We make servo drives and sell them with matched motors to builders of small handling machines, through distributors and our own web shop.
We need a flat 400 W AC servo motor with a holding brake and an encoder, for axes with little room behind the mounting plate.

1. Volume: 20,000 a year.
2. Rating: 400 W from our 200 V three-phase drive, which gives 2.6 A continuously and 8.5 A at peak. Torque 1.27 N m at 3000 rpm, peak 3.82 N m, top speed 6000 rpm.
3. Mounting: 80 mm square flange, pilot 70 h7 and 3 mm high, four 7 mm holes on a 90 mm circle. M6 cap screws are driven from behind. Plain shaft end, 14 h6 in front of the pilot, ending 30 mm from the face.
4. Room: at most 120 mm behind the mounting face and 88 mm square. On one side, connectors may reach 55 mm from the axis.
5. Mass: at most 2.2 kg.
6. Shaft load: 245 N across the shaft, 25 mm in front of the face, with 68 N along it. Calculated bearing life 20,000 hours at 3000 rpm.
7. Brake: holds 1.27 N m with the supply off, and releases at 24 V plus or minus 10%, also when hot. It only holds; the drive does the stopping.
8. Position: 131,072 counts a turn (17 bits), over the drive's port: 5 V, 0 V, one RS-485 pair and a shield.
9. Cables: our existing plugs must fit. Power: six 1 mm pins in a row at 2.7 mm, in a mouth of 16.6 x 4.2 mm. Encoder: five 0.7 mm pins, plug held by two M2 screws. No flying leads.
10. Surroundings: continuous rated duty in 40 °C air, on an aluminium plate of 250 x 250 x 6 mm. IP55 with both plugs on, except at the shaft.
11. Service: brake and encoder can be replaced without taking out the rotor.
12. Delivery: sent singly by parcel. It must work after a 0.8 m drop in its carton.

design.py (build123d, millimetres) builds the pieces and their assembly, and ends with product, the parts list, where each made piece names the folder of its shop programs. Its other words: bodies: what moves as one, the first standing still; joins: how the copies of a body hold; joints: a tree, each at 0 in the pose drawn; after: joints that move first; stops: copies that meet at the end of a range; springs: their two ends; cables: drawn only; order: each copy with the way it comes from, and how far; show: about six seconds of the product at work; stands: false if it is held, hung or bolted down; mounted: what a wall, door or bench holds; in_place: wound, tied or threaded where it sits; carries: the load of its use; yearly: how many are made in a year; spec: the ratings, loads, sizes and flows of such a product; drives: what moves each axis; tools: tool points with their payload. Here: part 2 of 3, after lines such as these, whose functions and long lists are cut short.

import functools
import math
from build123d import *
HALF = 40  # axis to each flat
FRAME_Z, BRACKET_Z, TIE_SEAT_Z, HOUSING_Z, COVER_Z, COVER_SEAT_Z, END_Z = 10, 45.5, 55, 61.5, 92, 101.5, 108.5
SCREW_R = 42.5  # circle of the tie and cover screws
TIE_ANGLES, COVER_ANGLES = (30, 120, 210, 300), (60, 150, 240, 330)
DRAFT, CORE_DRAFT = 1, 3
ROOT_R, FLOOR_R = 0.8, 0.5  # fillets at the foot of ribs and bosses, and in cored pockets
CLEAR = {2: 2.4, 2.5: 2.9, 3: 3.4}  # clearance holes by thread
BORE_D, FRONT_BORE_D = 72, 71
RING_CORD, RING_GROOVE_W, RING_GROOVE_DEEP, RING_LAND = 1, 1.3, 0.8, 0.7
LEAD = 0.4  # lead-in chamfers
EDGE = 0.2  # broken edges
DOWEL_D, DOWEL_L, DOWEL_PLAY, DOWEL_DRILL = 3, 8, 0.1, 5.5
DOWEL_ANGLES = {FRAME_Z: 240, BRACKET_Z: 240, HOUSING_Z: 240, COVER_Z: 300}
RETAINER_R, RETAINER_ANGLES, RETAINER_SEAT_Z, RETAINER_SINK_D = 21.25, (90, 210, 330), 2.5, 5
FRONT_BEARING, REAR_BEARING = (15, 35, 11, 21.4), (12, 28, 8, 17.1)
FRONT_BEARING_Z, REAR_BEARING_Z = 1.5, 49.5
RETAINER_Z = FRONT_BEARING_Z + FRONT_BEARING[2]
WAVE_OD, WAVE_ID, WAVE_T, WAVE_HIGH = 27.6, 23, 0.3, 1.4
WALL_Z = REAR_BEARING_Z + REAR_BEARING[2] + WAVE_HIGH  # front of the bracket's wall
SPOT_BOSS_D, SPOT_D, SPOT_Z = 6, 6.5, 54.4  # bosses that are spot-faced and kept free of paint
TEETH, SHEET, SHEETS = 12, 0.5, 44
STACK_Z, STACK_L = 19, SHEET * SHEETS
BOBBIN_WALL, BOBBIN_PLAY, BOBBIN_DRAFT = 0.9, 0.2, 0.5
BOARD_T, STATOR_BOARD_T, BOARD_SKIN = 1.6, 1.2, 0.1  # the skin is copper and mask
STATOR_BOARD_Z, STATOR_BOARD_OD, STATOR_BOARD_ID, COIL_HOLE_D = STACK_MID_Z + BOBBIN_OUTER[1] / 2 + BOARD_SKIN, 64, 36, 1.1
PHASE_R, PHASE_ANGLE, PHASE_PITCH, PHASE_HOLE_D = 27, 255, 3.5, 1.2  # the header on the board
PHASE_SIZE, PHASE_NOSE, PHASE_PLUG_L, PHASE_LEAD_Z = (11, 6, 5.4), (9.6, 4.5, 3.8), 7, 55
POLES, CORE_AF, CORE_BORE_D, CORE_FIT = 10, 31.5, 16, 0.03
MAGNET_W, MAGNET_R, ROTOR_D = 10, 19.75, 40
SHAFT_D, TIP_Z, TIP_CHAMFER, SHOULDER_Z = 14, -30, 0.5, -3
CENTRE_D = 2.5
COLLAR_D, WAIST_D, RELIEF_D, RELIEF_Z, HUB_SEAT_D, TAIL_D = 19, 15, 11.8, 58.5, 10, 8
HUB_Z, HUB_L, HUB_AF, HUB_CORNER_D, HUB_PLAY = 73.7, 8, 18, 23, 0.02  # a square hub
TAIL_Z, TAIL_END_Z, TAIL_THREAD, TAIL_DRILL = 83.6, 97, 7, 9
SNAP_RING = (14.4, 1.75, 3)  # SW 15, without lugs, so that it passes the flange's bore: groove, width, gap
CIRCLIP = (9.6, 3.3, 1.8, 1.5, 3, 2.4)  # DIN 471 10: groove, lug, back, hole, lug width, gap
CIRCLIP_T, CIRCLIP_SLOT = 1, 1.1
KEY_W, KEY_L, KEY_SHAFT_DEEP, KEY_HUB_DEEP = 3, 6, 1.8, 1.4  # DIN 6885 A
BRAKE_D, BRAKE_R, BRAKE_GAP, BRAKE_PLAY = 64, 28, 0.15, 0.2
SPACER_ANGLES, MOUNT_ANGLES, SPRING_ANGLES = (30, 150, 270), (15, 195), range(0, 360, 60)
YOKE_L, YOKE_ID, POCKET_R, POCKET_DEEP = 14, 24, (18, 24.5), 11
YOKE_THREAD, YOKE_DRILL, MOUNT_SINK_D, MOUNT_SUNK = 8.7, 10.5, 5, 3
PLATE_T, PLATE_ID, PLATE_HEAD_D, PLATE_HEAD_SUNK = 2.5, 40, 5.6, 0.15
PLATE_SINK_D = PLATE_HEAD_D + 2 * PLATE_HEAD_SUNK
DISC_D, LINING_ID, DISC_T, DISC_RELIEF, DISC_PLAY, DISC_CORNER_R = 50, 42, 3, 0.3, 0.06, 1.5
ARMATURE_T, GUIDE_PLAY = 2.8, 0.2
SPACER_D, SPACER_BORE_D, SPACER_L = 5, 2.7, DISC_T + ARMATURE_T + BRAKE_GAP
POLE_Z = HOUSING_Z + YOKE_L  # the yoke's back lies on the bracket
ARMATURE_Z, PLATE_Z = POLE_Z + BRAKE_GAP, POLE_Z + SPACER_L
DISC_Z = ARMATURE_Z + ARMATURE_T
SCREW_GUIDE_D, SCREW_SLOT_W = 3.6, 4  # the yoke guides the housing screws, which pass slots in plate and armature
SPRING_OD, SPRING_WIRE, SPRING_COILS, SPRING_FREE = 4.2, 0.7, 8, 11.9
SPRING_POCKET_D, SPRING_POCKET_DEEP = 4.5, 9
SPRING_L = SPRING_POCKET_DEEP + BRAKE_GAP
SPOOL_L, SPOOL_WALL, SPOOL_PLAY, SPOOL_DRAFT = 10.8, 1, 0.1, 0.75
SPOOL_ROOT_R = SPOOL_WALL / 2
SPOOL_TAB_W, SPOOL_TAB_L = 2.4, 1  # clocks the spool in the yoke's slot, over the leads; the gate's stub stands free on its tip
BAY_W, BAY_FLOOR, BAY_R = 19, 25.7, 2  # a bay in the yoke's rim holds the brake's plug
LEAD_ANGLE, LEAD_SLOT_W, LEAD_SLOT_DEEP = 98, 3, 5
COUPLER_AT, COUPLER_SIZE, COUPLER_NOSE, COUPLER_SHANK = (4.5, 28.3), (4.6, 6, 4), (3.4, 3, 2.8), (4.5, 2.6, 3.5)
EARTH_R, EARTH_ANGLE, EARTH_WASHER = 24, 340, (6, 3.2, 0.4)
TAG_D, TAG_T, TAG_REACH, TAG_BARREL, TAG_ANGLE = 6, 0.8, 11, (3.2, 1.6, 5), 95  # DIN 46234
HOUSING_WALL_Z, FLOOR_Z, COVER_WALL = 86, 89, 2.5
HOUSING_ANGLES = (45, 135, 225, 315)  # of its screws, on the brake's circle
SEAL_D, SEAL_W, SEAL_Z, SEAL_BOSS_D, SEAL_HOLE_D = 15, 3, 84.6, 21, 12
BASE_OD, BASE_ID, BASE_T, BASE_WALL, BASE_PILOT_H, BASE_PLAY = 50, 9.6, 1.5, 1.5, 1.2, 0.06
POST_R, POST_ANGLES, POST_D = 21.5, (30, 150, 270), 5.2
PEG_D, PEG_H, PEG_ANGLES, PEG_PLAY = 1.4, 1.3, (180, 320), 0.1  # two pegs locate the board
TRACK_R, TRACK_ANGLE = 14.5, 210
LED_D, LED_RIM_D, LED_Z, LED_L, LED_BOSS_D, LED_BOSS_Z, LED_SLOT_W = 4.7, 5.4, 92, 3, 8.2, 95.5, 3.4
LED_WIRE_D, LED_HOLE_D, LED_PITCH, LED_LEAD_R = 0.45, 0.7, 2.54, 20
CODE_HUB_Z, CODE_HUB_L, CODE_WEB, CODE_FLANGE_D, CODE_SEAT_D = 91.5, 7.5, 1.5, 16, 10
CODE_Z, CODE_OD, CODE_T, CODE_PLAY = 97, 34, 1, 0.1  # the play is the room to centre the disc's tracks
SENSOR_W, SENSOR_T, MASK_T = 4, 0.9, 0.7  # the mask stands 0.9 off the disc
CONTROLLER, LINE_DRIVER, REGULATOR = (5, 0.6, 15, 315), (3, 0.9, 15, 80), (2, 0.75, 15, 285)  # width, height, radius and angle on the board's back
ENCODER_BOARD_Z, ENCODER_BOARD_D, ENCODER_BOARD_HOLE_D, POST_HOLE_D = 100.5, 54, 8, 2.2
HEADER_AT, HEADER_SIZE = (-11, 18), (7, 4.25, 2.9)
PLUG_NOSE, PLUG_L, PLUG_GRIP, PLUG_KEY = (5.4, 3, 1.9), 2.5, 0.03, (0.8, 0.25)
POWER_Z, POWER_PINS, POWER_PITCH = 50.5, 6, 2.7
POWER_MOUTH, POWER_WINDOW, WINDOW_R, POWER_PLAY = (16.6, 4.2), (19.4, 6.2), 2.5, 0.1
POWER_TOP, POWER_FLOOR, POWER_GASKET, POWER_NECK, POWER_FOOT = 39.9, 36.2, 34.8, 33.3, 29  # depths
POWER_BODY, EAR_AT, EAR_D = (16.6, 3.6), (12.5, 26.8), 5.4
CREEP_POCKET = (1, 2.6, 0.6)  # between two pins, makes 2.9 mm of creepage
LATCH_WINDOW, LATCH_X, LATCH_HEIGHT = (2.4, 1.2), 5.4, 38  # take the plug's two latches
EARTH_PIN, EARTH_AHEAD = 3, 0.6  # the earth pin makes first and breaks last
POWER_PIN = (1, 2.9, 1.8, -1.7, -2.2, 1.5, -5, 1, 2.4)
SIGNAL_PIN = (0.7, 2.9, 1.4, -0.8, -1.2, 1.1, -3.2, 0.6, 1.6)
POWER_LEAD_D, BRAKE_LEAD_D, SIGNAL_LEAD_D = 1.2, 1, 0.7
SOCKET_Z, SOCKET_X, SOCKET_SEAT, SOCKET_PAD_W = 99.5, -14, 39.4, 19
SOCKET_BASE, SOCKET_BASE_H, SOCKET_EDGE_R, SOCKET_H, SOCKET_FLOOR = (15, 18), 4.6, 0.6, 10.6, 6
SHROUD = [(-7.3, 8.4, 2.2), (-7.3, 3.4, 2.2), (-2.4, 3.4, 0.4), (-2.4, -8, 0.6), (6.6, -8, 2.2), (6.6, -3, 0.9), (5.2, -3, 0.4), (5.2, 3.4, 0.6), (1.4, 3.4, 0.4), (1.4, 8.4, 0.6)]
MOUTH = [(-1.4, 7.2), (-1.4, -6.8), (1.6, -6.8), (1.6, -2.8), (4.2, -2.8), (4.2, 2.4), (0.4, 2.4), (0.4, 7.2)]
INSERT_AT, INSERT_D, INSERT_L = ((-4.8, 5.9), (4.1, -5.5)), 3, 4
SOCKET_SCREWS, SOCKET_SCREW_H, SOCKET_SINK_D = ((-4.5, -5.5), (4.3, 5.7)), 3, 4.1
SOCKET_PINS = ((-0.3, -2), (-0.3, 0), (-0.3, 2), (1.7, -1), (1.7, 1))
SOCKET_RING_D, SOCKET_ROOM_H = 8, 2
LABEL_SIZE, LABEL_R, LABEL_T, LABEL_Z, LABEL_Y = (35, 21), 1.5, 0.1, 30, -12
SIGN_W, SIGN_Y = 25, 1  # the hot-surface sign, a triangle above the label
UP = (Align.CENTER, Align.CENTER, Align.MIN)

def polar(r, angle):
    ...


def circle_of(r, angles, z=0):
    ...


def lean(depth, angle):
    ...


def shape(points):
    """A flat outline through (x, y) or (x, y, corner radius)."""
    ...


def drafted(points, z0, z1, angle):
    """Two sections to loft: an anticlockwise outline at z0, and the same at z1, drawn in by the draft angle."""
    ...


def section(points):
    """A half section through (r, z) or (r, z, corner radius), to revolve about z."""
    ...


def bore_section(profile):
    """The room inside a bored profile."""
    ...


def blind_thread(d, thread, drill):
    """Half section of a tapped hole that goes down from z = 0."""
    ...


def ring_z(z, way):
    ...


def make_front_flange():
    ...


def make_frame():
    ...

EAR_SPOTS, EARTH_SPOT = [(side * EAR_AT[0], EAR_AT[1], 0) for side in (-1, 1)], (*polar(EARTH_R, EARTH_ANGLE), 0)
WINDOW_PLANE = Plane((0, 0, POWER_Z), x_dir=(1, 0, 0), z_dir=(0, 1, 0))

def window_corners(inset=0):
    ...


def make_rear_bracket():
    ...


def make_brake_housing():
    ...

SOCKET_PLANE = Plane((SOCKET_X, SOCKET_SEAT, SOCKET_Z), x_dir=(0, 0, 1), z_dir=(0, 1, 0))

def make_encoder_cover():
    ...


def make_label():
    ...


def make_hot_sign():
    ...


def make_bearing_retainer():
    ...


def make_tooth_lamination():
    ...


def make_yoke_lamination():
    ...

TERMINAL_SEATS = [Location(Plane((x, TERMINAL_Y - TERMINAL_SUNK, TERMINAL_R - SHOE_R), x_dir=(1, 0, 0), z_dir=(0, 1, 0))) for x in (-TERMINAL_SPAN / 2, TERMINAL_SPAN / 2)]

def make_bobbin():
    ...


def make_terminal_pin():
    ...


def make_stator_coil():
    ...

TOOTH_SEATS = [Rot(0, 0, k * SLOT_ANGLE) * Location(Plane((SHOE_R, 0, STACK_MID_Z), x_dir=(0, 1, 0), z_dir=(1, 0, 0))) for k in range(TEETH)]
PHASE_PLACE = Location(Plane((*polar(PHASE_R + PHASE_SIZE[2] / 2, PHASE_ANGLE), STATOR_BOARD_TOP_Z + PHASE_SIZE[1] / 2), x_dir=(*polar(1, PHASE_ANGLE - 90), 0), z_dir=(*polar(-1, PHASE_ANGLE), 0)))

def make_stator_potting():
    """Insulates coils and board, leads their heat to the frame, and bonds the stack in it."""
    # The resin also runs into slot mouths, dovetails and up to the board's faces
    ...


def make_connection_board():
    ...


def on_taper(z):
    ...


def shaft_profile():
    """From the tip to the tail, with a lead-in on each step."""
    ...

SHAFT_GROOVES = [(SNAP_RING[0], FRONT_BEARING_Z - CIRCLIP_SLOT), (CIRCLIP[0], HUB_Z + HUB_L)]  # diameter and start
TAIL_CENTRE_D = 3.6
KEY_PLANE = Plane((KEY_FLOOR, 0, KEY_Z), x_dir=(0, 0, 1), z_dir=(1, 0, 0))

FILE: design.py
def make_shaft():
    centre = 0.5 / math.tan(math.radians(30))
    with BuildPart() as shaft:
        revolve(section([(0, TIP_Z + centre * CENTRE_D), (CENTRE_D / 2, TIP_Z), *shaft_profile(), (TAIL_CENTRE_D / 2, TAIL_END_Z), (0, TAIL_END_Z - centre * TAIL_CENTRE_D)]), Axis.Z)
        for d, z in SHAFT_GROOVES:
            revolve(section([(d / 2, z), (d, z), (d, z + CIRCLIP_SLOT), (d / 2, z + CIRCLIP_SLOT)]), Axis.Z, mode=Mode.SUBTRACT)
        revolve(Pos(0, 0, TAIL_END_Z) * blind_thread(3, TAIL_THREAD, TAIL_DRILL), Axis.Z, mode=Mode.SUBTRACT)
        with BuildSketch(KEY_PLANE):
            SlotOverall(KEY_L, KEY_W)
        extrude(amount=KEY_W, mode=Mode.SUBTRACT)
    return shaft.part


def chamfered_bore(d, length):
    return [(d / 2 + LEAD, length), (d / 2, length - LEAD), (d / 2, LEAD), (d / 2 + LEAD, 0)]


def make_rotor_core():
    with BuildPart() as core:
        with BuildSketch():
            RegularPolygon(CORE_AF / 2, POLES, major_radius=False, rotation=180 / POLES)
        extrude(amount=STACK_L)
        revolve(bore_section(chamfered_bore(CORE_BORE_D, STACK_L)), Axis.Z, mode=Mode.SUBTRACT)
    return core.part


def make_magnet():
    with BuildPart() as magnet:
        with BuildSketch():
            Circle(MAGNET_R)
            with Locations((CORE_AF / 2, 0)):
                Rectangle(MAGNET_R, MAGNET_W, align=(Align.MIN, Align.CENTER), mode=Mode.INTERSECT)
        extrude(amount=STACK_L)
    return magnet.part


def make_ring(od, bore, length):
    with BuildPart() as ring:
        Cylinder(od / 2, length, align=UP)
        Hole(bore / 2)
    return ring.part


def make_magnet_band():
    return make_ring(ROTOR_D, 2 * MAGNET_R, STACK_L)


# Brake

def make_brake_hub():
    with BuildPart() as hub:
        with BuildSketch():
            Rectangle(HUB_AF, HUB_AF)
        extrude(amount=HUB_L)
        revolve(bore_section([(HUB_CORNER_D / 2 - LEAD, HUB_L), (HUB_CORNER_D / 2, HUB_L - LEAD), (HUB_CORNER_D / 2, 0)]), Axis.Z, mode=Mode.INTERSECT)
        revolve(bore_section(chamfered_bore(HUB_SEAT_D, HUB_L)), Axis.Z, mode=Mode.SUBTRACT)
        Box(HUB_SEAT_D / 2 + KEY_HUB_DEEP, KEY_W, HUB_L, align=(Align.MIN, Align.CENTER, Align.MIN), mode=Mode.SUBTRACT)
    return hub.part


def disc_bore(wider=0):
    half = (HUB_AF + DISC_PLAY) / 2 + wider
    return [(x * half, y * half, DISC_CORNER_R + wider) for x, y in ((1, -1), (1, 1), (-1, 1), (-1, -1))]


def make_friction_disc(stock=0):
    """As pressed, it has stock on both linings and in the bore, which has a lead-in on both sides."""
    lining, front, rear, mouth = LINING_ID / 2, -stock, DISC_T + stock, DISC_RELIEF + LEAD
    with BuildPart() as disc:
        revolve(section([(0, DISC_RELIEF), (lining - DISC_RELIEF, DISC_RELIEF), (lining + stock, front), (DISC_D / 2, front), (DISC_D / 2, rear), (lining + stock, rear),
                         (lining - DISC_RELIEF, DISC_T - DISC_RELIEF), (0, DISC_T - DISC_RELIEF)]), Axis.Z)
        levels = ((0, mouth), (mouth + stock, -stock), (DISC_T - mouth - stock, -stock), (DISC_T, mouth))
        loft([Pos(0, 0, z) * shape(disc_bore(wider)) for z, wider in levels], ruled=True, mode=Mode.SUBTRACT)
    return disc.part


def brake_ring(bore):
    """The blank of plate and armature."""
    with BuildSketch() as ring:
        Circle(BRAKE_D / 2)
        Circle(bore / 2, mode=Mode.SUBTRACT)
        with PolarLocations(BRAKE_R + 5, len(HOUSING_ANGLES), HOUSING_ANGLES[0]):
            SlotCenterToCenter(10, SCREW_SLOT_W, mode=Mode.SUBTRACT)
    return ring.sketch


def make_brake_plate():
    with BuildPart() as plate:
        extrude(brake_ring(PLATE_ID), PLATE_T)
        with Locations(circle_of(BRAKE_R, SPACER_ANGLES, PLATE_T)):
            CounterSinkHole(CLEAR[2.5] / 2, PLATE_SINK_D / 2, counter_sink_angle=90)
    return plate.part


def make_armature():
    with BuildPart() as armature:
        extrude(brake_ring(YOKE_ID), ARMATURE_T)
        with Locations(circle_of(BRAKE_R, SPACER_ANGLES)):
            Hole((SPACER_D + GUIDE_PLAY) / 2)
    return armature.part


def make_spacer():
    return make_ring(SPACER_D, SPACER_BORE_D, SPACER_L)


def bay_corners():
    return [(-BAY_W / 2, HALF), (-BAY_W / 2, BAY_FLOOR, BAY_R), (BAY_W / 2, BAY_FLOOR, BAY_R), (BAY_W / 2, HALF)]


def make_brake_yoke():
    """z = 0 is the pole face."""
    (inner, outer), rim = POCKET_R, BRAKE_D / 2
    with BuildPart() as yoke:
        revolve(section([(YOKE_ID / 2, 0), (inner, 0), (inner, -POCKET_DEEP), (outer, -POCKET_DEEP), (outer, 0), (rim - EDGE, 0), (rim, -EDGE),
                         (rim, LEAD - YOKE_L), (rim - LEAD, -YOKE_L), (YOKE_ID / 2, -YOKE_L)]), Axis.Z)
        extrude(shape(bay_corners()), -YOKE_L, mode=Mode.SUBTRACT)
        with Locations(circle_of(BRAKE_R, MOUNT_ANGLES)):
            CounterBoreHole(CLEAR[2.5] / 2, MOUNT_SINK_D / 2, MOUNT_SUNK)
        with Locations(circle_of(BRAKE_R, HOUSING_ANGLES)):
            Hole(SCREW_GUIDE_D / 2)
        with Locations(circle_of(BRAKE_R, SPRING_ANGLES)):
            Hole(SPRING_POCKET_D / 2, SPRING_POCKET_DEEP)
        tapped = revolve(blind_thread(2.5, YOKE_THREAD, YOKE_DRILL), Axis.Z, mode=Mode.PRIVATE)
        with Locations(circle_of(BRAKE_R, SPACER_ANGLES)):
            add(tapped, mode=Mode.SUBTRACT)
        with Locations(Location(polar(outer, LEAD_ANGLE), LEAD_ANGLE)):
            Box(6, LEAD_SLOT_W, LEAD_SLOT_DEEP, align=(Align.CENTER, Align.CENTER, Align.MAX), mode=Mode.SUBTRACT)
    return yoke.part


SPOOL_BORE_R, SPOOL_RIM_R = POCKET_R[0] + SPOOL_PLAY, POCKET_R[1] - SPOOL_PLAY
SPOOL_TUBE_R, SPOOL_MOUTH_R = SPOOL_BORE_R + SPOOL_WALL, SPOOL_ROOT_R + SPOOL_WALL
SPOOL_RIM_T = SPOOL_WALL - lean(SPOOL_RIM_R - SPOOL_TUBE_R, 2 * DRAFT)


def make_brake_spool():
    with BuildPart() as spool:
        revolve(section([(SPOOL_BORE_R, 0, SPOOL_MOUTH_R), (SPOOL_BORE_R + lean(SPOOL_L, SPOOL_DRAFT), SPOOL_L, SPOOL_MOUTH_R), (SPOOL_RIM_R, SPOOL_L), (SPOOL_RIM_R, SPOOL_L - SPOOL_RIM_T),
                         (SPOOL_TUBE_R, SPOOL_L - SPOOL_WALL, SPOOL_ROOT_R), (SPOOL_TUBE_R, SPOOL_WALL, SPOOL_ROOT_R), (SPOOL_RIM_R, SPOOL_RIM_T), (SPOOL_RIM_R, 0)]), Axis.Z)
        with Locations((SPOOL_RIM_R, 0)):
            Box(2 * SPOOL_TAB_L, SPOOL_TAB_W, SPOOL_RIM_T, align=UP)
    return spool.part


def make_brake_coil():
    length = SPOOL_L - 2 * SPOOL_WALL
    with BuildPart() as coil:
        revolve(section([(SPOOL_TUBE_R, 0, SPOOL_ROOT_R), (SPOOL_RIM_R, 0), (SPOOL_RIM_R, length), (SPOOL_TUBE_R, length, SPOOL_ROOT_R)]), Axis.Z)
    return coil.part


def make_brake_spring():
    return make_ring(SPRING_OD, SPRING_OD - 2 * SPRING_WIRE, SPRING_L)


# Encoder

PEG_R = (BASE_OD - BASE_WALL) / 2 - 0.2


def make_encoder_base():
    """A cup that the board closes: no lead can reach the disc."""
    post, boss, pilot, rim = ENCODER_BOARD_Z - FLOOR_Z, LED_BOSS_Z - FLOOR_Z, (SEAL_HOLE_D - BASE_PLAY) / 2, BASE_OD / 2
    top = rim - lean(post, DRAFT)
    with BuildPart() as base:
        revolve(section([(BASE_ID / 2, -BASE_PILOT_H), (pilot - LEAD, -BASE_PILOT_H), (pilot, LEAD - BASE_PILOT_H), (pilot, 0), (rim, 0), (top, post), (top - BASE_WALL, post),
                         (top - BASE_WALL - lean(post, DRAFT), BASE_T, FLOOR_R), (BASE_ID / 2 + 0.05, BASE_T), (BASE_ID / 2, 0)]), Axis.Z)
        with BuildSketch(Plane.XY.offset(post)):
            with PolarLocations(POST_R, len(POST_ANGLES), POST_ANGLES[0]):
                Circle(POST_D / 2)
                Rectangle(POST_D / 2, POST_D, align=(Align.MIN, Align.CENTER))
        extrude(amount=BASE_T - post, taper=-DRAFT)
        with Locations(circle_of(PEG_R, PEG_ANGLES, post)):
            Cylinder(PEG_D / 2, PEG_H, align=UP)
        chamfer(base.edges().group_by(Axis.Z)[-1], 0.3)
        with BuildSketch(Plane.XY.offset(post)):
            with Locations(circle_of(POST_R, POST_ANGLES)):
                Circle(POST_HOLE_D / 2)
        extrude(amount=-post, taper=-DRAFT, mode=Mode.SUBTRACT)
        # Seat of the diode, slit for its leads
        with BuildSketch(Plane.XY.offset(boss)):
            with Locations(Location(polar(TRACK_R, TRACK_ANGLE), TRACK_ANGLE)):
                Circle(LED_BOSS_D / 2)
                Rectangle(LED_BOSS_D, LED_SLOT_W + 0.2, mode=Mode.SUBTRACT)
        extrude(amount=BASE_T - boss, taper=-DRAFT)
        with BuildSketch(Plane.XY.offset(LED_Z - FLOOR_Z)):
            with Locations(polar(TRACK_R, TRACK_ANGLE)):
                Circle(LED_RIM_D / 2 + 0.1)
        extrude(amount=LED_BOSS_Z - LED_Z, taper=-DRAFT, mode=Mode.SUBTRACT)
    return base.part


def make_encoder_diode():
    out, top, drop = LED_LEAD_R - TRACK_R, ENCODER_BOARD_Z + BOARD_T + 0.5 - LED_Z, -0.6
    with BuildPart() as diode:
        revolve(section([(0, 0), (LED_RIM_D / 2, 0), (LED_RIM_D / 2, 0.4), (LED_D / 2, 0.4), (LED_D / 2, LED_L), (LED_D / 2 - 0.4, LED_L), (LED_D / 2 - 1.2, LED_L + 0.8, 1.2), (0, LED_L + 0.8)]), Axis.Z)
        for y in (-LED_PITCH / 2, LED_PITCH / 2):
            with BuildLine():
                FilletPolyline((0, y, 0.5), (0, y, drop), (out, y, drop), (out, y, top), radius=0.5)
            with BuildSketch(Plane((0, y, 0.5))):
                Circle(LED_WIRE_D / 2)
            sweep()
    return diode.part


CODE_SHOULDER, CODE_SOCKET_L = CODE_Z - CODE_HUB_Z, CODE_HUB_L - CODE_WEB


def code_bore():
    """The taper, from its lead-in to its floor, which stays clear of the shaft's end."""
    (mouth, _), (floor, _) = on_taper(CODE_HUB_Z + LEAD), on_taper(CODE_HUB_Z + CODE_SOCKET_L)
    return [(mouth + LEAD, 0), (mouth, LEAD), (floor, CODE_SOCKET_L)]


def make_encoder_hub():
    with BuildPart() as hub:
        revolve(section([(CODE_FLANGE_D / 2 - EDGE, 0), (CODE_FLANGE_D / 2, EDGE), (CODE_FLANGE_D / 2, CODE_SHOULDER), (CODE_SEAT_D / 2, CODE_SHOULDER),
                         (CODE_SEAT_D / 2, CODE_HUB_L - EDGE), (CODE_SEAT_D / 2 - EDGE, CODE_HUB_L), (4 / 2, CODE_HUB_L), (4 / 2, CODE_SOCKET_L),  # M4, to draw the hub off; the M3 screw passes its core
                         *code_bore()[::-1]]), Axis.Z)
    return hub.part


def make_code_disc():
    return make_ring(CODE_OD, CODE_SEAT_D + CODE_PLAY, CODE_T)


def make_chip(width, height):
    with BuildPart() as chip:
        Box(width, width, height, align=UP)
    return chip.part


LED_PADS = [Location((0, 0), TRACK_ANGLE) * Pos(LED_LEAD_R, y) for y in (-LED_PITCH / 2, LED_PITCH / 2)]


def make_encoder_board():
    with BuildPart() as board:
        with BuildSketch():
            Circle(ENCODER_BOARD_D / 2)
            Circle(ENCODER_BOARD_HOLE_D / 2, mode=Mode.SUBTRACT)
            with Locations(circle_of(POST_R, POST_ANGLES)):
                Circle(POST_HOLE_D / 2, mode=Mode.SUBTRACT)
            with Locations(LED_PADS):
                Circle(LED_HOLE_D / 2, mode=Mode.SUBTRACT)
            with Locations(circle_of(PEG_R, PEG_ANGLES)):
                Circle((PEG_D + PEG_PLAY) / 2, mode=Mode.SUBTRACT)
        extrude(amount=BOARD_T)
    return board.part


def plug_nose(nose, grip=0):
    """It points to -y, and has a rib that keys it."""
    with BuildPart() as part:
        Box(nose[0] + grip, *nose[1:], align=(Align.CENTER, Align.MAX, Align.CENTER))
        with Locations((nose[0] / 4, 0, nose[2] / 2)):
            Box(PLUG_KEY[0], nose[1], PLUG_KEY[1], align=(Align.CENTER, Align.MAX, Align.MIN))
    return part.part


def make_header(size, nose):
    with BuildPart() as header:
        Box(*size, align=UP)
        with Locations((0, size[1] / 2, size[2] / 2)):
            add(plug_nose(nose), mode=Mode.SUBTRACT)
    return header.part


def make_plug(size, nose, length=PLUG_L):
    with BuildPart() as plug:
        add(plug_nose(nose, PLUG_GRIP))
        Box(size[0], length, size[2] - 0.2, align=(Align.CENTER, Align.MIN, Align.CENTER))
    return plug.part


def make_brake_socket():
    """Its shank plugs the hole in the bracket's wall."""
    outside, bore, length = COUPLER_SHANK
    with BuildPart() as socket:
        add(make_header(COUPLER_SIZE, COUPLER_NOSE))
        with BuildSketch(Plane((0, -COUPLER_SIZE[1] / 2, COUPLER_SIZE[2] / 2), z_dir=(0, -1, 0))):
            Circle(outside / 2 + 0.02)
            Circle(bore / 2, mode=Mode.SUBTRACT)
        extrude(amount=length)
    return socket.part


# Sockets: each lead is crimped into its pin, and the resin is moulded round both, so that no metal lies bare behind them

POWER_PIN_X = [(k - (POWER_PINS - 1) / 2) * POWER_PITCH for k in range(POWER_PINS)]  # U, V, W, earth, brake +, brake -
POWER_PIN_SPOTS = [(x, 0, EARTH_AHEAD * (k == EARTH_PIN)) for k, x in enumerate(POWER_PIN_X)]
SIGNAL_PIN_SPOTS = [(x, y, SOCKET_FLOOR) for x, y in SOCKET_PINS]


def pin_profile(d, tip, collar, high, low, barrel, end, bore, deep):
    """z = 0 is the floor of the socket."""
    return [(0, end + deep), (bore / 2, end + deep), (bore / 2, end), (barrel / 2, end), (barrel / 2, low), (collar / 2, low), (collar / 2, high),
            (d / 2, high), (d / 2, tip - 0.4 * d), (d / 4, tip), (0, tip)]


def make_pin(sizes):
    with BuildPart() as pin:
        revolve(section(pin_profile(*sizes)), Axis.Z)
    return pin.part


def make_contact_pin():
    return make_pin(POWER_PIN)


def make_signal_pin():
    return make_pin(SIGNAL_PIN)


def wired_pin(sizes, lead_d, length=4):
    """A pin with the start of its lead, as it lies in the mould."""
    profile = pin_profile(*sizes)
    end = profile[3][1]
    with BuildPart() as pin:
        revolve(section([(0, end - length), (lead_d / 2, end - length), (lead_d / 2, end), *profile[3:]]), Axis.Z)
    return pin.part


def power_contacts():
    return [Pos(spot) * wired_pin(POWER_PIN, POWER_LEAD_D if k <= EARTH_PIN else BRAKE_LEAD_D) for k, spot in enumerate(POWER_PIN_SPOTS)]


def signal_contacts():
    return [Pos(spot) * wired_pin(SIGNAL_PIN, SIGNAL_LEAD_D, 2) for spot in SIGNAL_PIN_SPOTS]


def power_mouth():
    with BuildPart() as mouth:
        with BuildSketch(Plane.XY.offset(POWER_TOP - POWER_FLOOR)):
            RectangleRounded(*POWER_MOUTH, 0.8)
            with Locations((POWER_MOUTH[0] / 2, 0)):
                Circle(0.5, mode=Mode.SUBTRACT)  # keys the plug
        extrude(amount=POWER_FLOOR - POWER_TOP, taper=BOBBIN_DRAFT)
        with GridLocations(POWER_PITCH, 0, POWER_PINS - 1, 1):
            Box(*CREEP_POCKET, align=(Align.CENTER, Align.CENTER, Align.MAX))
    return mouth.part


def make_power_socket():
    """z = 0 is the floor of the mouth, and y points to the motor's front."""
    top, gasket, neck, foot, latch, ear = (h - POWER_FLOOR for h in (POWER_TOP, POWER_GASKET, POWER_NECK, POWER_FOOT, LATCH_HEIGHT, EAR_AT[1]))
    ears, root, flank = [(side * EAR_AT[0], ear) for side in (-1, 1)], POWER_BODY[0] / 2 - 0.4, 0.35 * EAR_D
    with BuildPart() as socket:
        # Nose, with the gasket's groove
        for start, end, inset in ((gasket + RING_GROOVE_W / 2, top, POWER_PLAY), (neck, gasket - RING_GROOVE_W / 2, POWER_PLAY), (neck, top, RING_GROOVE_DEEP)):
            extrude(Pos(0, 0, start) * shape(window_corners(inset)), end - start)
        # Body, arms and ears
        with BuildSketch(Plane.XY.offset(foot)):
            RectangleRounded(*POWER_BODY, 0.5)
        extrude(amount=neck - foot)
        for side in (-1, 1):
            arm = [(root, foot), (EAR_AT[0] - flank, ear - flank), (EAR_AT[0] + flank, ear + flank), (root, neck - 1)]
            extrude(section([(side * x, z) for x, z in arm]), POWER_BODY[1] / 2, dir=(0, -1, 0))
        with BuildSketch(Plane.XZ):
            with Locations(ears):
                Circle(EAR_D / 2)
        extrude(amount=SPOT_Z - POWER_Z, taper=DRAFT)
        with BuildSketch(Plane.XZ):
            with Locations(ears):
                Circle(CLEAR[2] / 2 - 0.1)
        extrude(amount=SPOT_Z - POWER_Z, taper=-DRAFT, mode=Mode.SUBTRACT)
        add(power_mouth(), mode=Mode.SUBTRACT)
        with Locations((-LATCH_X, 0, latch), (LATCH_X, 0, latch)):
            Box(LATCH_WINDOW[0], POWER_WINDOW[1], LATCH_WINDOW[1], align=(Align.CENTER, Align.MIN, Align.CENTER), mode=Mode.SUBTRACT)
        add(power_contacts(), mode=Mode.SUBTRACT)
    return socket.part


def make_power_gasket():
    """A round cord, squeezed by a fifth between nose and window; it fills three quarters of its groove."""
    inset = RING_GROOVE_DEEP - RING_CORD / 2
    with BuildPart() as gasket:
        with BuildSketch(Plane.YZ):
            with Locations((POWER_WINDOW[1] / 2 - inset, 0)):
                Circle(RING_CORD / 2)
        sweep(path=shape(window_corners(inset)).outer_wire())
    return gasket.part


def make_encoder_socket():
    groove = SOCKET_RING_D / 2
    with BuildPart() as socket:
        with BuildSketch():
            RectangleRounded(*SOCKET_BASE, 1.5)
        extrude(amount=SOCKET_BASE_H, taper=DRAFT)
        fillet(socket.edges().group_by(Axis.Z)[-1], SOCKET_EDGE_R)
        loft(drafted(SHROUD, SOCKET_BASE_H - SOCKET_EDGE_R, SOCKET_H, BOBBIN_DRAFT), ruled=True)
        loft(drafted([(x, y, 0.4) for x, y in MOUTH], SOCKET_H, SOCKET_FLOOR, BOBBIN_DRAFT), ruled=True, mode=Mode.SUBTRACT)
        with Locations([(x, y, SOCKET_H) for x, y in INSERT_AT]):
            Hole(INSERT_D / 2, INSERT_L + 1)
            Hole(CLEAR[2] / 2, 2 * INSERT_L)
        with Locations([(x, y, SOCKET_BASE_H) for x, y in SOCKET_SCREWS]):
            Hole(CLEAR[2] / 2)
            Cylinder(SOCKET_SINK_D / 2, SOCKET_BASE_H - SOCKET_SCREW_H, align=(Align.CENTER, Align.CENTER, Align.MAX), mode=Mode.SUBTRACT)
        # Room for the leads, and the O-ring's groove
        revolve(bore_section([(groove - 0.8, 0), (groove - 0.9, SOCKET_ROOM_H)]), Axis.Z, mode=Mode.SUBTRACT)
        revolve(section([(groove, 0), (groove + RING_GROOVE_W, 0), (groove + RING_GROOVE_W, RING_GROOVE_DEEP), (groove, RING_GROOVE_DEEP)]), Axis.Z, mode=Mode.SUBTRACT)
        add(signal_contacts(), mode=Mode.SUBTRACT)
    return socket.part


# Standard parts

@functools.cache
def make_cap_screw(d, length):
    head, key = {2: (3.8, 1.5), 2.5: (4.5, 2), 3: (5.5, 2.5)}[d]
    with BuildPart() as screw:
        revolve(bore_section([(0.38 * d, -length), (d / 2, 0.12 * d - length), (d / 2, 0), (head / 2, 0), (head / 2, 0.9 * d), (head / 2 - 0.08 * d, d)]), Axis.Z)
        with BuildSketch(Plane.XY.offset(d)):
            RegularPolygon(key / 2, 6, major_radius=False)
        extrude(amount=-0.55 * d, mode=Mode.SUBTRACT)
    return screw.part


@functools.cache
def make_pan_screw(d, length):
    head, high = {2: (4, 1.6), 3: (5.6, 2.4)}[d]
    with BuildPart() as screw:
        revolve(bore_section([(0.38 * d, -length), (d / 2, 0.12 * d - length), (d / 2, 0), (head / 2, 0), (head / 2, high, 0.55 * high), (0.4 * d, high)]), Axis.Z)
        with BuildSketch(Plane.XY.offset(high)):
            Rectangle(d, 0.22 * d)
            Rectangle(0.22 * d, d)
        extrude(amount=-0.6 * high, mode=Mode.SUBTRACT)
    return screw.part


@functools.cache
def make_cover_screw():
    with BuildPart() as screw:
        revolve(bore_section([(1.15, -16), (1.5, -15.65), (1.5, 0), (2.85, 0), (2.85, 0.4), (2.2, 1.3, 2), (1.3, 1.65)]), Axis.Z)
        with BuildSketch(Plane.XY.offset(1.65)):
            RegularPolygon(1, 6, major_radius=False)
        extrude(amount=-1.05, mode=Mode.SUBTRACT)
    return screw.part


def make_plate_screw():
    with BuildPart() as screw:
        revolve(bore_section([(1, -16), (1.25, -15.75), (1.25, 1.25 - PLATE_HEAD_D / 2), (PLATE_HEAD_D / 2, 0)]), Axis.Z)
        with BuildSketch():
            RegularPolygon(0.75, 6, major_radius=False)
        extrude(amount=-1.1, mode=Mode.SUBTRACT)
    return screw.part


def raceway(r, width):
    return [(r, 0.35 * width), (r - 0.6, 0.43 * width), (r - 0.6, 0.57 * width), (r, 0.65 * width)]


def make_inner_ring(bore, outside, width, land):
    with BuildPart() as ring:
        revolve(section([(bore / 2, 0, 0.5), (land / 2, 0), *raceway(land / 2, width), (land / 2, width), (bore / 2, width, 0.5)]), Axis.Z)
    return ring.part


def make_outer_ring(bore, outside, width, land):
    inner, lip = land / 2 + 0.02, outside / 2 - 0.15 * (outside - bore)  # shields lie between land and lip
    with BuildPart() as ring:
        revolve(section([(inner, 0.3), (lip, 0.3), (lip, 0), (outside / 2, 0, 0.5), (outside / 2, width, 0.5), (lip, width), (lip, width - 0.3), (inner, width - 0.3),
                         *raceway(inner, width)[::-1]]), Axis.Z)
    return ring.part


def make_dowel():
    with BuildPart() as dowel:
        Cylinder(DOWEL_D / 2, DOWEL_L, align=UP)
        chamfer(dowel.edges().filter_by(GeomType.CIRCLE), 0.3)
    return dowel.part


def make_snap_ring():
    groove, width, gap = SNAP_RING
    with BuildPart() as ring:
        with BuildSketch():
            Circle(groove / 2 + width)
            Circle(groove / 2, mode=Mode.SUBTRACT)
            Rectangle(gap, groove, align=(Align.CENTER, Align.MAX), mode=Mode.SUBTRACT)
        extrude(amount=CIRCLIP_T)
    return ring.part


def make_circlip():
    groove, lug, back, hole, wide, gap = CIRCLIP
    inner, across = groove / 2, (gap + wide) / 2
    with BuildPart() as ring:
        with BuildSketch() as flat:
            with Locations((0, 0.2 * back)):
                Circle(inner + 0.8 * back)
            with Locations((-across, -0.6 * inner), (across, -0.6 * inner)):
                Rectangle(wide, inner + lug, align=(Align.CENTER, Align.MAX))
            Circle(inner + lug, mode=Mode.INTERSECT)
            Circle(inner, mode=Mode.SUBTRACT)
            Rectangle(gap, inner + 2 * lug, align=(Align.CENTER, Align.MAX), mode=Mode.SUBTRACT)
            fillet(flat.vertices(), 0.15 * back)
            down = math.sqrt((inner + lug - hole) ** 2 - across**2)
            with Locations((-across, -down), (across, -down)):
                Circle(hole / 2, mode=Mode.SUBTRACT)
        extrude(amount=CIRCLIP_T)
    return ring.part


def make_wave_washer():
    wave = (WAVE_HIGH - WAVE_T) / 2
    rims = [Edge.make_spline([(*polar(d / 2, a), wave + polar(wave, 3 * a)[0]) for a in range(0, 360, 10)], periodic=True) for d in (WAVE_ID, WAVE_OD)]
    with BuildPart() as washer:
        extrude(Face.make_surface_from_curves(*rims), amount=WAVE_T, dir=(0, 0, 1))
    return washer.part


@functools.cache
def make_o_ring(bore):
    with BuildPart() as ring:
        Torus((bore + RING_CORD) / 2, RING_CORD / 2)
    return ring.part


def make_dust_seal():
    r, rim = TAIL_D / 2, SEAL_D / 2
    with BuildPart() as seal:
        revolve(section([(r + 1, SEAL_W), (rim, SEAL_W), (rim, 0.4), (rim - 0.3, 0), (rim - 1.1, 0), (rim - 1.1, SEAL_W - 1.1), (r + 1.6, SEAL_W - 1.1),
                         (r + 1.2, 0.4), (r + 0.6, 0.4), (r, 1.1), (r + 0.9, SEAL_W - 1.1)]), Axis.Z)
    return seal.part


def make_key():
    with BuildPart() as key:
        with BuildSketch():
            SlotOverall(KEY_L, KEY_W)
        extrude(amount=KEY_W)
    return key.part


def make_earth_tag():
    outside, bore, length = TAG_BARREL
    with BuildPart() as tag:
        with BuildSketch():
            Circle(TAG_D / 2)
            Rectangle(TAG_REACH, outside - 0.8, align=(Align.MIN, Align.CENTER))
            Circle(EARTH_WASHER[1] / 2, mode=Mode.SUBTRACT)
        extrude(amount=TAG_T)
        with BuildSketch(Plane((TAG_REACH, 0, outside / 2 + 0.1), z_dir=(-1, 0, 0))):
            Circle(outside / 2)
            Circle(bore / 2, mode=Mode.SUBTRACT)
        extrude(amount=length)
    return tag.part


def make_toothed_washer():
    outside, bore, thickness = EARTH_WASHER
    with BuildPart() as washer:
        with BuildSketch():
            Circle(outside / 2)
            Circle(bore / 2, mode=Mode.SUBTRACT)
            with PolarLocations(outside / 2, 9):
                Rectangle(1.4, 0.3, mode=Mode.SUBTRACT)
        extrude(amount=thickness)
    return washer.part


def make_insert():
    with BuildPart() as insert:
        Cylinder(INSERT_D / 2, INSERT_L, align=(Align.CENTER, Align.CENTER, Align.MAX))
        Hole(2 / 2)  # M2
    return insert.part


# Placing: the shaft lies along +x, its tip toward -x

MOTOR = Location(Plane((0, 0, HALF), x_dir=(0, 1, 0), z_dir=(1, 0, 0)))


def at(z, r=0, angle=0, flip=False):
    return MOTOR * Pos(*polar(r, angle), z) * Rot(0, 0, angle) * Rot(180 * flip, 0, 0)


def on_window(height, x=0):
    return MOTOR * Location(WINDOW_PLANE) * Pos(x, 0, height)


def on_socket(x=0, y=0, z=0):
    return MOTOR * Location(SOCKET_PLANE) * Pos(x, y, z)


def mated(place, size):
    return MOTOR * place * Pos(0, size[1] / 2, size[2] / 2)


BOARD_TOP_Z = ENCODER_BOARD_Z + BOARD_T
SPOOL_Z = POLE_Z - POCKET_DEEP
EARTH_SEAT = Pos(EARTH_SPOT) * Pos(0, 0, SPOT_Z) * Rot(0, 0, TAG_ANGLE) * Rot(180, 0, 0)
COUPLER_PLACE = Pos(COUPLER_AT[0], COUPLER_AT[1] + COUPLER_SIZE[2] / 2, HOUSING_Z + COUPLER_SIZE[1] / 2) * Rot(90, 0, 0)
PLUG_AT = (HEADER_AT[0], HEADER_AT[1] + HEADER_SIZE[1] / 2, BOARD_TOP_Z + HEADER_SIZE[2] / 2)

if __name__ == "__main__":
    yoke_sheet, tooth_sheet, bobbin, coil, magnet = make_yoke_lamination(), make_tooth_lamination(), make_bobbin(), make_stator_coil(), make_magnet()
    spring, spacer, plate_screw, pin, insert = make_brake_spring(), make_spacer(), make_plate_screw(), make_contact_pin(), make_insert()
    terminal, signal_pin, dowel = make_terminal_pin(), make_signal_pin(), make_dowel()
    assembly = Compound(children=[
        MOTOR * make_frame(),  # Frame-1
        MOTOR * make_front_flange(),  # Front flange-1
        MOTOR * make_rear_bracket(),  # Rear bracket-1
        MOTOR * make_brake_housing(),  # Brake housing-1
        MOTOR * make_encoder_cover(),  # Encoder cover-1
        Location(Plane((LABEL_Z, -HALF, HALF + LABEL_Y), x_dir=(1, 0, 0), z_dir=(0, -1, 0))) * make_label(),  # Label-1
        Location(Plane((LABEL_Z, -HALF, HALF + SIGN_Y), x_dir=(1, 0, 0), z_dir=(0, -1, 0))) * make_hot_sign(),  # Hot sign-1
        *[at(TIE_SEAT_Z, SCREW_R, a) * make_cap_screw(3, 50) for a in TIE_ANGLES],  # Tie screw
        *[at(FLOOR_Z, BRAKE_R, a) * make_cap_screw(3, 35) for a in HOUSING_ANGLES],  # Housing screw
        *[at(COVER_SEAT_Z, SCREW_R, a) * make_cover_screw() for a in COVER_ANGLES],  # Cover screw
        *[at(z - DOWEL_L / 2, SCREW_R, a) * dowel for z, a in DOWEL_ANGLES.items()],  # Dowel
        at(ring_z(FRAME_Z, 1)) * make_o_ring(FRONT_BORE_D - 2),  # Flange O-ring-1
        *[at(ring_z(z, way)) * make_o_ring(BORE_D - 2) for z, way in ((BRACKET_Z, -1), (HOUSING_Z, 1), (COVER_Z, 1))],  # Housing O-ring
        *[at(STACK_Z + k * SHEET) * yoke_sheet for k in range(SHEETS)],  # Yoke lamination
        *[at(STACK_Z + k * SHEET) * tooth_sheet for k in range(SHEETS)],  # Tooth lamination
        *[MOTOR * seat * bobbin for seat in TOOTH_SEATS],  # Bobbin
        *[MOTOR * seat * coil for seat in TOOTH_SEATS],  # Stator coil
        *[MOTOR * seat * spot * terminal for seat in TOOTH_SEATS for spot in TERMINAL_SEATS],  # Terminal pin

        MOTOR * make_stator_potting(),  # Stator potting-1
        at(STATOR_BOARD_Z) * make_connection_board(),  # Connection board-1
        MOTOR * PHASE_PLACE * make_header(PHASE_SIZE, PHASE_NOSE),  # Phase header-1
        mated(PHASE_PLACE, PHASE_SIZE) * make_plug(PHASE_SIZE, PHASE_NOSE, PHASE_PLUG_L),  # Phase plug-1
        MOTOR * make_shaft(),  # Shaft-1
        at(STACK_Z) * make_rotor_core(),  # Rotor core-1
        *[at(STACK_Z, 0, k * 360 / POLES) * magnet for k in range(POLES)],  # Magnet
        at(STACK_Z) * make_magnet_band(),  # Magnet band-1
        at(FRONT_BEARING_Z) * make_inner_ring(*FRONT_BEARING),  # Front bearing inner-1
        at(FRONT_BEARING_Z) * make_outer_ring(*FRONT_BEARING),  # Front bearing outer-1
        at(FRONT_BEARING_Z - CIRCLIP_T) * make_snap_ring(),  # Bearing circlip-1
        at(RETAINER_Z) * make_bearing_retainer(),  # Bearing retainer-1
        *[at(RETAINER_SEAT_Z, RETAINER_R, a, flip=True) * make_cap_screw(2, 12) for a in RETAINER_ANGLES],  # Retainer screw
        at(REAR_BEARING_Z) * make_inner_ring(*REAR_BEARING),  # Rear bearing inner-1
        at(REAR_BEARING_Z) * make_outer_ring(*REAR_BEARING),  # Rear bearing outer-1
        at(WALL_Z - WAVE_HIGH) * make_wave_washer(),  # Wave washer-1
        MOTOR * Location(KEY_PLANE) * make_key(),  # Key-1
        at(HUB_Z) * make_brake_hub(),  # Brake hub-1
        at(HUB_Z + HUB_L) * make_circlip(),  # Hub circlip-1
        at(PLATE_Z) * make_brake_plate(),  # Brake plate-1
        at(DISC_Z) * make_friction_disc(),  # Friction disc-1
        at(ARMATURE_Z) * make_armature(),  # Armature-1
        at(POLE_Z) * make_brake_yoke(),  # Brake yoke-1
        at(SPOOL_Z + SPOOL_L, 0, LEAD_ANGLE, flip=True) * make_brake_spool(),  # Brake spool-1
        at(SPOOL_Z + SPOOL_WALL) * make_brake_coil(),  # Brake coil-1
        *[at(POLE_Z - SPRING_POCKET_DEEP, BRAKE_R, a) * spring for a in SPRING_ANGLES],  # Brake spring
        *[at(POLE_Z, BRAKE_R, a) * spacer for a in SPACER_ANGLES],  # Spacer
        *[at(PLATE_Z + PLATE_T - PLATE_HEAD_SUNK, BRAKE_R, a) * plate_screw for a in SPACER_ANGLES],  # Plate screw
        *[at(POLE_Z - MOUNT_SUNK, BRAKE_R, a) * make_cap_screw(2.5, 16) for a in MOUNT_ANGLES],  # Brake screw
        MOTOR * COUPLER_PLACE * make_brake_socket(),  # Brake socket-1
        mated(COUPLER_PLACE, COUPLER_SIZE) * make_plug(COUPLER_SIZE, COUPLER_NOSE),  # Brake plug-1
        at(SEAL_Z) * make_dust_seal(),  # Dust seal-1
        at(FLOOR_Z) * make_encoder_base(),  # Encoder base-1
        at(LED_Z, TRACK_R, TRACK_ANGLE) * make_encoder_diode(),  # Encoder diode-1
        at(CODE_HUB_Z) * make_encoder_hub(),  # Encoder hub-1
        at(CODE_Z) * make_code_disc(),  # Code disc-1
        at(CODE_HUB_Z + CODE_HUB_L) * make_cap_screw(3, 8),  # Hub screw-1
        at(ENCODER_BOARD_Z) * make_encoder_board(),  # Encoder board-1
        at(ENCODER_BOARD_Z - SENSOR_T, TRACK_R, TRACK_ANGLE) * make_chip(SENSOR_W, SENSOR_T),  # Photo sensor-1
        at(ENCODER_BOARD_Z - SENSOR_T - MASK_T, TRACK_R, TRACK_ANGLE) * make_chip(SENSOR_W, MASK_T),  # Mask-1
        at(BOARD_TOP_Z, *CONTROLLER[2:]) * make_chip(*CONTROLLER[:2]),  # Microcontroller-1
        at(BOARD_TOP_Z, *LINE_DRIVER[2:]) * make_chip(*LINE_DRIVER[:2]),  # Line driver-1
        at(BOARD_TOP_Z, *REGULATOR[2:]) * make_chip(*REGULATOR[:2]),  # Regulator-1
        *[at(BOARD_TOP_Z, POST_R, a) * make_pan_screw(2, 16) for a in POST_ANGLES],  # Board screw
        MOTOR * Pos(*HEADER_AT, BOARD_TOP_Z) * make_header(HEADER_SIZE, PLUG_NOSE),  # Harness header-1
        MOTOR * Pos(PLUG_AT) * make_plug(HEADER_SIZE, PLUG_NOSE),  # Harness plug-1
        on_window(POWER_FLOOR) * make_power_socket(),  # Power socket-1
        on_window(POWER_GASKET) * make_power_gasket(),  # Power gasket-1
        *[on_window(POWER_FLOOR + ahead, x) * pin for x, _, ahead in POWER_PIN_SPOTS],  # Contact pin
        *[MOTOR * Pos(x, y, POWER_Z) * Rot(180, 0, 0) * make_pan_screw(2, 8) for x, y, _ in EAR_SPOTS],  # Ear screw
        MOTOR * EARTH_SEAT * make_toothed_washer(),  # Earth washer-1
        MOTOR * EARTH_SEAT * Pos(0, 0, EARTH_WASHER[2]) * make_earth_tag(),  # Earth tag-1
        MOTOR * EARTH_SEAT * Pos(0, 0, EARTH_WASHER[2] + TAG_T) * make_pan_screw(3, 6),  # Earth screw-1
        on_socket() * make_encoder_socket(),  # Encoder socket-1
        on_socket(z=RING_GROOVE_DEEP / 2) * make_o_ring(SOCKET_RING_D),  # Socket O-ring-1
        *[on_socket(*spot) * signal_pin for spot in SIGNAL_PIN_SPOTS],  # Signal pin
        *[on_socket(x, y, SOCKET_H) * insert for x, y in INSERT_AT],  # Plug insert
        *[on_socket(x, y, SOCKET_SCREW_H) * make_pan_screw(2, 6) for x, y in SOCKET_SCREWS],  # Socket screw
    ])


def copies(name, count, first=1):
    return [f"{name}-{k}" for k in range(first, first + count)]


def made(name, material, finish, **more):
    return {name: {"folder": name.lower().replace(" ", "_"), "material": material, "finish": finish, **more}}


def bought(name, kind, finish=None, material=None, grams=None, **more):
    given = {"finish": finish, "material": material, "grams": grams}
    return {name: {"bought": kind, **{word: value for word, value in given.items() if value}, **more}}


def point(x, y, z):
    """From the motor's coordinates to the product's."""
    return [z, x, y + HALF]


def way(x, y, z):
    return [z, x, y]


def lead(d, colour, *stations):
    return {"d": d, "finish": f"{colour} plastic", "through": [["frame", point(*spot), way(*heading)] for spot, heading in stations]}


def put(names, heading, travel):
    return {"put": [names] if isinstance(names, str) else names, "from": heading, "travel": travel}


def one_by_one(names, heading, travel):
    return [put(name, heading, travel) for name in names]


def chain(names, how):
    return [[a, b, how] for a, b in zip(names, names[1:])]


FRONT, REAR, TOP = [-1, 0, 0], [1, 0, 0], [0, 0, 1]
BLACK, RESIN, PLUG_RESIN = "#141516 paint", "PBT-GF30 V0", "PA6-GF30 V0"
YOKE_SHEETS, TOOTH_SHEETS = copies("Yoke lamination", SHEETS), copies("Tooth lamination", SHEETS)
BOBBINS, COILS, MAGNETS = copies("Bobbin", TEETH), copies("Stator coil", TEETH), copies("Magnet", POLES)
POWER_CONTACTS, SIGNAL_CONTACTS = copies("Contact pin", POWER_PINS), copies("Signal pin", len(SOCKET_PINS))
TERMINALS = [copies("Terminal pin", 2, 2 * k + 1) for k in range(TEETH)]


def round_at(r, angle, z, sense):
    """A lead's station on a circle about the shaft; sense is +1 where it runs anticlockwise."""
    return (*polar(r, angle), z), (*polar(sense, angle + 90), 0)


def from_pin(k):
    """A lead's stations in its pin's barrel and where it leaves the power socket."""
    x, _, ahead = POWER_PIN_SPOTS[k]
    return [((x, y, POWER_Z), (0, -1, 0)) for y in (POWER_FLOOR + ahead + POWER_PIN[6], POWER_FOOT)]


def phase_lead(k, colour):
    """In a wide bow round the bearing's boss; it draws in to the boss while the plug is held out of the hatch."""
    r, pole = 21.2 - 1.25 * k, Rot(0, 0, PHASE_ANGLE) * Pos(PHASE_R - PHASE_SIZE[2] / 2 + 0.1, (k - 1) * PHASE_PITCH, PHASE_LEAD_Z)
    bow = [(r, 126, 0.3), (r + 8, 171, 0.3), (r, PHASE_ANGLE - 40, 0.3), (r, PHASE_ANGLE - 28 + 8 * k, 0.8)]
    return lead(POWER_LEAD_D, colour, *from_pin(k), *(round_at(radius, angle, POWER_Z + rise, 1) for radius, angle, rise in bow), (pole.position, (*polar(1, PHASE_ANGLE), 0.3)))


def earth_lead():
    barrel = EARTH_SEAT * Pos(TAG_REACH, 0, EARTH_WASHER[2] + TAG_BARREL[0] / 2)
    return lead(POWER_LEAD_D, "green", *from_pin(EARTH_PIN), round_at(21, 68, POWER_Z, -1), round_at(21, 35, POWER_Z + 1, -1), (barrel.position, (*polar(-1, TAG_ANGLE), 0)))


def brake_feed(side):
    """From the power socket through the bracket's wall to the brake's socket."""
    k, x, y = EARTH_PIN + 1 + (side > 0), COUPLER_AT[0] + 0.6 * side, COUPLER_AT[1]
    start, bend = POWER_PIN_X[k], 3.3
    bow, mouth = Vector(start + (x - start) / 4, POWER_FOOT - bend, POWER_Z + bend), Vector(x, y, WALL_Z)
    return lead(BRAKE_LEAD_D, "yellow", *from_pin(k), (bow, ((x - start) / 8, 0, 1)), ((bow + mouth) / 2, ((x - start) / 2.5, 1.35, 1)), (mouth, (0, 0, 1)), ((x, y, HOUSING_Z), (0, 0, 1)))


def brake_lead(side):
    """From the brake's plug across the bay and through the yoke's slot to the coil."""
    (x, y), top, z = COUPLER_AT, HOUSING_Z + COUPLER_SIZE[1] + PLUG_L, POLE_Z - LEAD_SLOT_DEEP / 2 + 0.6 * side
    slot = [((*polar(r, LEAD_ANGLE), z), (*polar(-1, LEAD_ANGLE), 0)) for r in (BAY_FLOOR + 0.3, SPOOL_RIM_R)]
    return lead(SIGNAL_LEAD_D, "yellow", ((x + 0.6 * side, y, top), (0, 0, 1)), ((0, y + 1, z + 0.4), (-1, 0, 0)), *slot)


def signal_lead(k, pin, colour):
    """Its loop, outside the encoder's closed cup, lets the cover be held aside while the plug is mated."""
    along, across = SOCKET_PINS[pin]
    x, z, r, low, high = SOCKET_X + across, SOCKET_Z + along, 28.8 + 0.8 * k, CODE_Z + 0.5, PLUG_AT[2]
    return lead(SIGNAL_LEAD_D, colour, ((x, SOCKET_SEAT + SOCKET_FLOOR + SIGNAL_PIN[6], z), (0, -1, 0)), ((x, r + 2.6, z), (0, -1, 0)), round_at(r, 100, low + 1, -1), round_at(r, 70, low, -1),
                ((*polar(r, 64), (low + high) / 2), (0, 0, 1)), round_at(r, 70, high, 1), round_at(r, 95, high, 1),
                ((PLUG_AT[0] + 2 - k, PLUG_AT[1] + PLUG_L, high), (0, -1, 0)))


product = {
    "name": "Flat AC servo motor, 400 W, with brake and encoder",
    "yearly": 20000,
    "pieces": {
        **made("Front flange", "aluminium A380", "aluminium"),  # face and pilot stay bare, but its edges are painted black
        **made("Frame", "aluminium 6063-T6", BLACK),
        **made("Rear bracket", "aluminium A380", BLACK),
        **made("Brake housing", "aluminium A380", BLACK),
        **made("Encoder cover", "aluminium A380", BLACK),
        **made("Label", "PET", "#d8d8d4 plastic"),
        **made("Bearing retainer", "steel DC01", "zinc steel"),
        **made("Yoke lamination", "electrical steel M400-50A", "grey steel"),
        **made("Tooth lamination", "electrical steel M400-50A", "grey steel"),
        **made("Bobbin", RESIN, "ivory plastic"),
        **made("Connection board", "FR4", "green plastic"),
        **made("Shaft", "steel C45", "bright steel"),
        **made("Rotor core", "free-cutting steel 11SMnPb30", "steel"),
        **made("Brake hub", "steel C45", "blackened steel"),
        **made("Friction disc", "bakelite", "brown plastic"),  # a phenolic friction lining
        **made("Brake plate", "steel DC01", "zinc steel"),
        **made("Armature", "steel DC01", "zinc steel"),
        **made("Spacer", "cold-heading steel C10C", "zinc steel"),
        **made("Brake yoke", "mild steel S235", "zinc steel"),
        **made("Brake spool", RESIN, "ivory plastic"),
        **made("Brake spring", "spring steel", "steel"),
        **made("Encoder base", RESIN, "black plastic"),
        **made("Encoder hub", "free-cutting steel 11SMnPb30", "blackened steel"),  # when warm it grows as the shaft does, and little more than its glass disc
        **made("Encoder board", "FR4", "green plastic"),
        **made("Power socket", RESIN, "black plastic"),
        **made("Power gasket", "rubber NBR", "black rubber"),
        **made("Encoder socket", RESIN, "black plastic"),
        **made("Contact pin", "brass C260", "gold"),
        **made("Signal pin", "brass C260", "gold"),
        **bought("Stator coil", "enamelled copper wire 0.5 mm, grade 2, 72 turns, 0.45 ohm, 2.6 A", "copper", "copper", 9.2),
        **bought("Terminal pin", "terminal pin 0.8 x 5.5 with knurled foot, tinned phosphor bronze", "tinned", "phosphor bronze", 0.024),
        **bought("Stator potting", "epoxy potting resin, filled, 1 W/mK, class F", "#6b4a22 plastic", "epoxy", 32.4),
        **bought("Brake coil", "enamelled copper wire 0.2 mm, 880 turns, 66 ohm, brake coil 24 V 8.7 W", "copper", "copper", 34),
        **bought("Magnet", "neodymium magnet N48SH, loaf 10 x 4 x 22", "nickel", "neodymium", 6.3),
        **bought("Magnet band", "glass-fibre banding tape with epoxy, 0.25 thick", "#d9cf9a plastic", "glass fibre", 1.3),
        **bought("Front bearing inner", "BEARING 6202"),
        **bought("Front bearing outer", "BEARING 6202"),
        **bought("Rear bearing inner", "BEARING 6001"),
        **bought("Rear bearing outer", "BEARING 6001"),
        **bought("Bearing circlip", "shaft snap ring SW 15 x 1, without lugs, groove 14.4 x 1.1", "blackened spring steel", "spring steel", 0.65),
        **bought("Hub circlip", "shaft circlip DIN 471 10 x 1, groove 9.6 x 1.1", "blackened spring steel", "spring steel", 0.37),
        **bought("Wave washer", "wave spring washer for bearing 6001, 27.6 x 23 x 0.3, 2.6 high when free, 40 N at 1.4", "bright steel", "spring steel", 0.43, flexible=True),
        **bought("Key", "parallel key DIN6885 A 3 x 3 x 6, steel C45", "bright steel", "steel C45", 0.38),
        **bought("Dust seal", "rotary shaft seal 8 x 15 x 3, type VC, fkm", "black rubber", "rubber FKM", 0.9),
        **bought("Flange O-ring", "ORING 69x1"),
        **bought("Housing O-ring", "ORING 70x1"),
        **bought("Socket O-ring", "ORING 8x1"),
        **bought("Encoder diode", "infrared LED 850 nm with collimating lens, TO-46, 20 mA, rated to 125 C", "nickel", "steel", 0.3),
        **bought("Code disc", "glass code disc 34 x 10 x 1, 512 lines, index and U, V, W tracks for 10 poles", "clear", "glass", 2.1),
        **bought("Mask", "glass encoder reticle 4 x 4 x 0.7", "clear", "glass", 0.03),
        **bought("Photo sensor", "photodiode array with amplifiers, sine, cosine, index, U, V, W, clear DFN-8 4 x 4 x 0.9, 3.3 V 10 mA, rated to 125 C", "black plastic", "epoxy", 0.03),
        **bought("Microcontroller", "microcontroller with two 12-bit converters, comparators, quadrature counter and flash memory, QFN-32 5 x 5 x 0.6, 3.3 V, rated to 125 C", "black plastic", "epoxy", 0.04),
        **bought("Line driver", "RS-485 transceiver, DFN-8 3 x 3 x 0.9, 3.3 V, rated to 125 C", "black plastic", "epoxy", 0.02),
        **bought("Regulator", "3.3 V linear regulator, DFN-6 2 x 2 x 0.75, 150 mA, rated to 125 C", "black plastic", "epoxy", 0.01),
        **bought("Hot sign", "self-adhesive warning sign ISO 7010 W017, hot surface, side 25, PET, rated to 120 C", "yellow plastic", "PET", 0.04),
        **bought("Harness header", "side-entry header, SH pattern, 5 poles at 1.0, 1 A, rated to 105 C", "ivory plastic", PLUG_RESIN, 0.1),
        **bought("Harness plug", "wire plug, SH pattern, 5 poles at 1.0, keyed, 1 A, rated to 105 C", "white plastic", "PBT-GF30", 0.08),
        **bought("Phase header", "shrouded board header, 3 poles at 3.5, keyed, 300 V 10 A, rated to 130 C", "ivory plastic", PLUG_RESIN, 0.5),
        **bought("Phase plug", "wire plug with side entry, 3 poles at 3.5, keyed, 300 V 10 A, rated to 130 C", "white plastic", PLUG_RESIN, 0.8),
        **bought("Brake socket", "wire-to-wire panel socket, 2 poles at 1.25, keyed, 1 A, rated to 105 C", "ivory plastic", PLUG_RESIN, 0.15),
        **bought("Brake plug", "wire-to-wire plug, 2 poles at 1.25, keyed, 1 A, rated to 105 C", "white plastic", PLUG_RESIN, 0.08),
        **bought("Earth washer", "serrated lock washer DIN 6798 A M3", "zinc steel", "spring steel", 0.06),
        **bought("Earth tag", "crimp ring terminal DIN 46234, 0.5 to 1 mm2, M3", "tinned", "copper, tinned", 0.5),
        **bought("Dowel", "ISO2338 3x8"),
        **bought("Plug insert", "INSERT M2x4", "nickel"),
        **bought("Tie screw", "ISO4762 M3x50", "blackened steel"),
        **bought("Housing screw", "ISO4762 M3x35"),
        **bought("Brake screw", "ISO4762 M2.5x16"),
        **bought("Hub screw", "ISO4762 M3x8"),
        **bought("Retainer screw", "ISO4762 M2x12", "blackened steel"),
        **bought("Plate screw", "ISO10642 M2.5x16"),
        **bought("Cover screw", "ISO7380 M3x16", "blackened steel"),
        **bought("Earth screw", "ISO7045 M3x6"),
        **bought("Board screw", "ISO7045 M2x16"),
        **bought("Ear screw", "ISO7045 M2x8"),
        **bought("Socket screw", "ISO7045 M2x6", "blackened steel"),
    },
    "bodies": {
        "frame": ["Frame-1"],
        # The friction disc turns with the rotor, but floats along the hub
        "rotor": ["Shaft-1", "Rotor core-1", *MAGNETS, "Magnet band-1", "Front bearing inner-1", "Rear bearing inner-1", "Bearing circlip-1",
                  "Key-1", "Brake hub-1", "Hub circlip-1", "Friction disc-1", "Encoder hub-1", "Code disc-1", "Hub screw-1"],
        "armature": ["Armature-1"],
    },
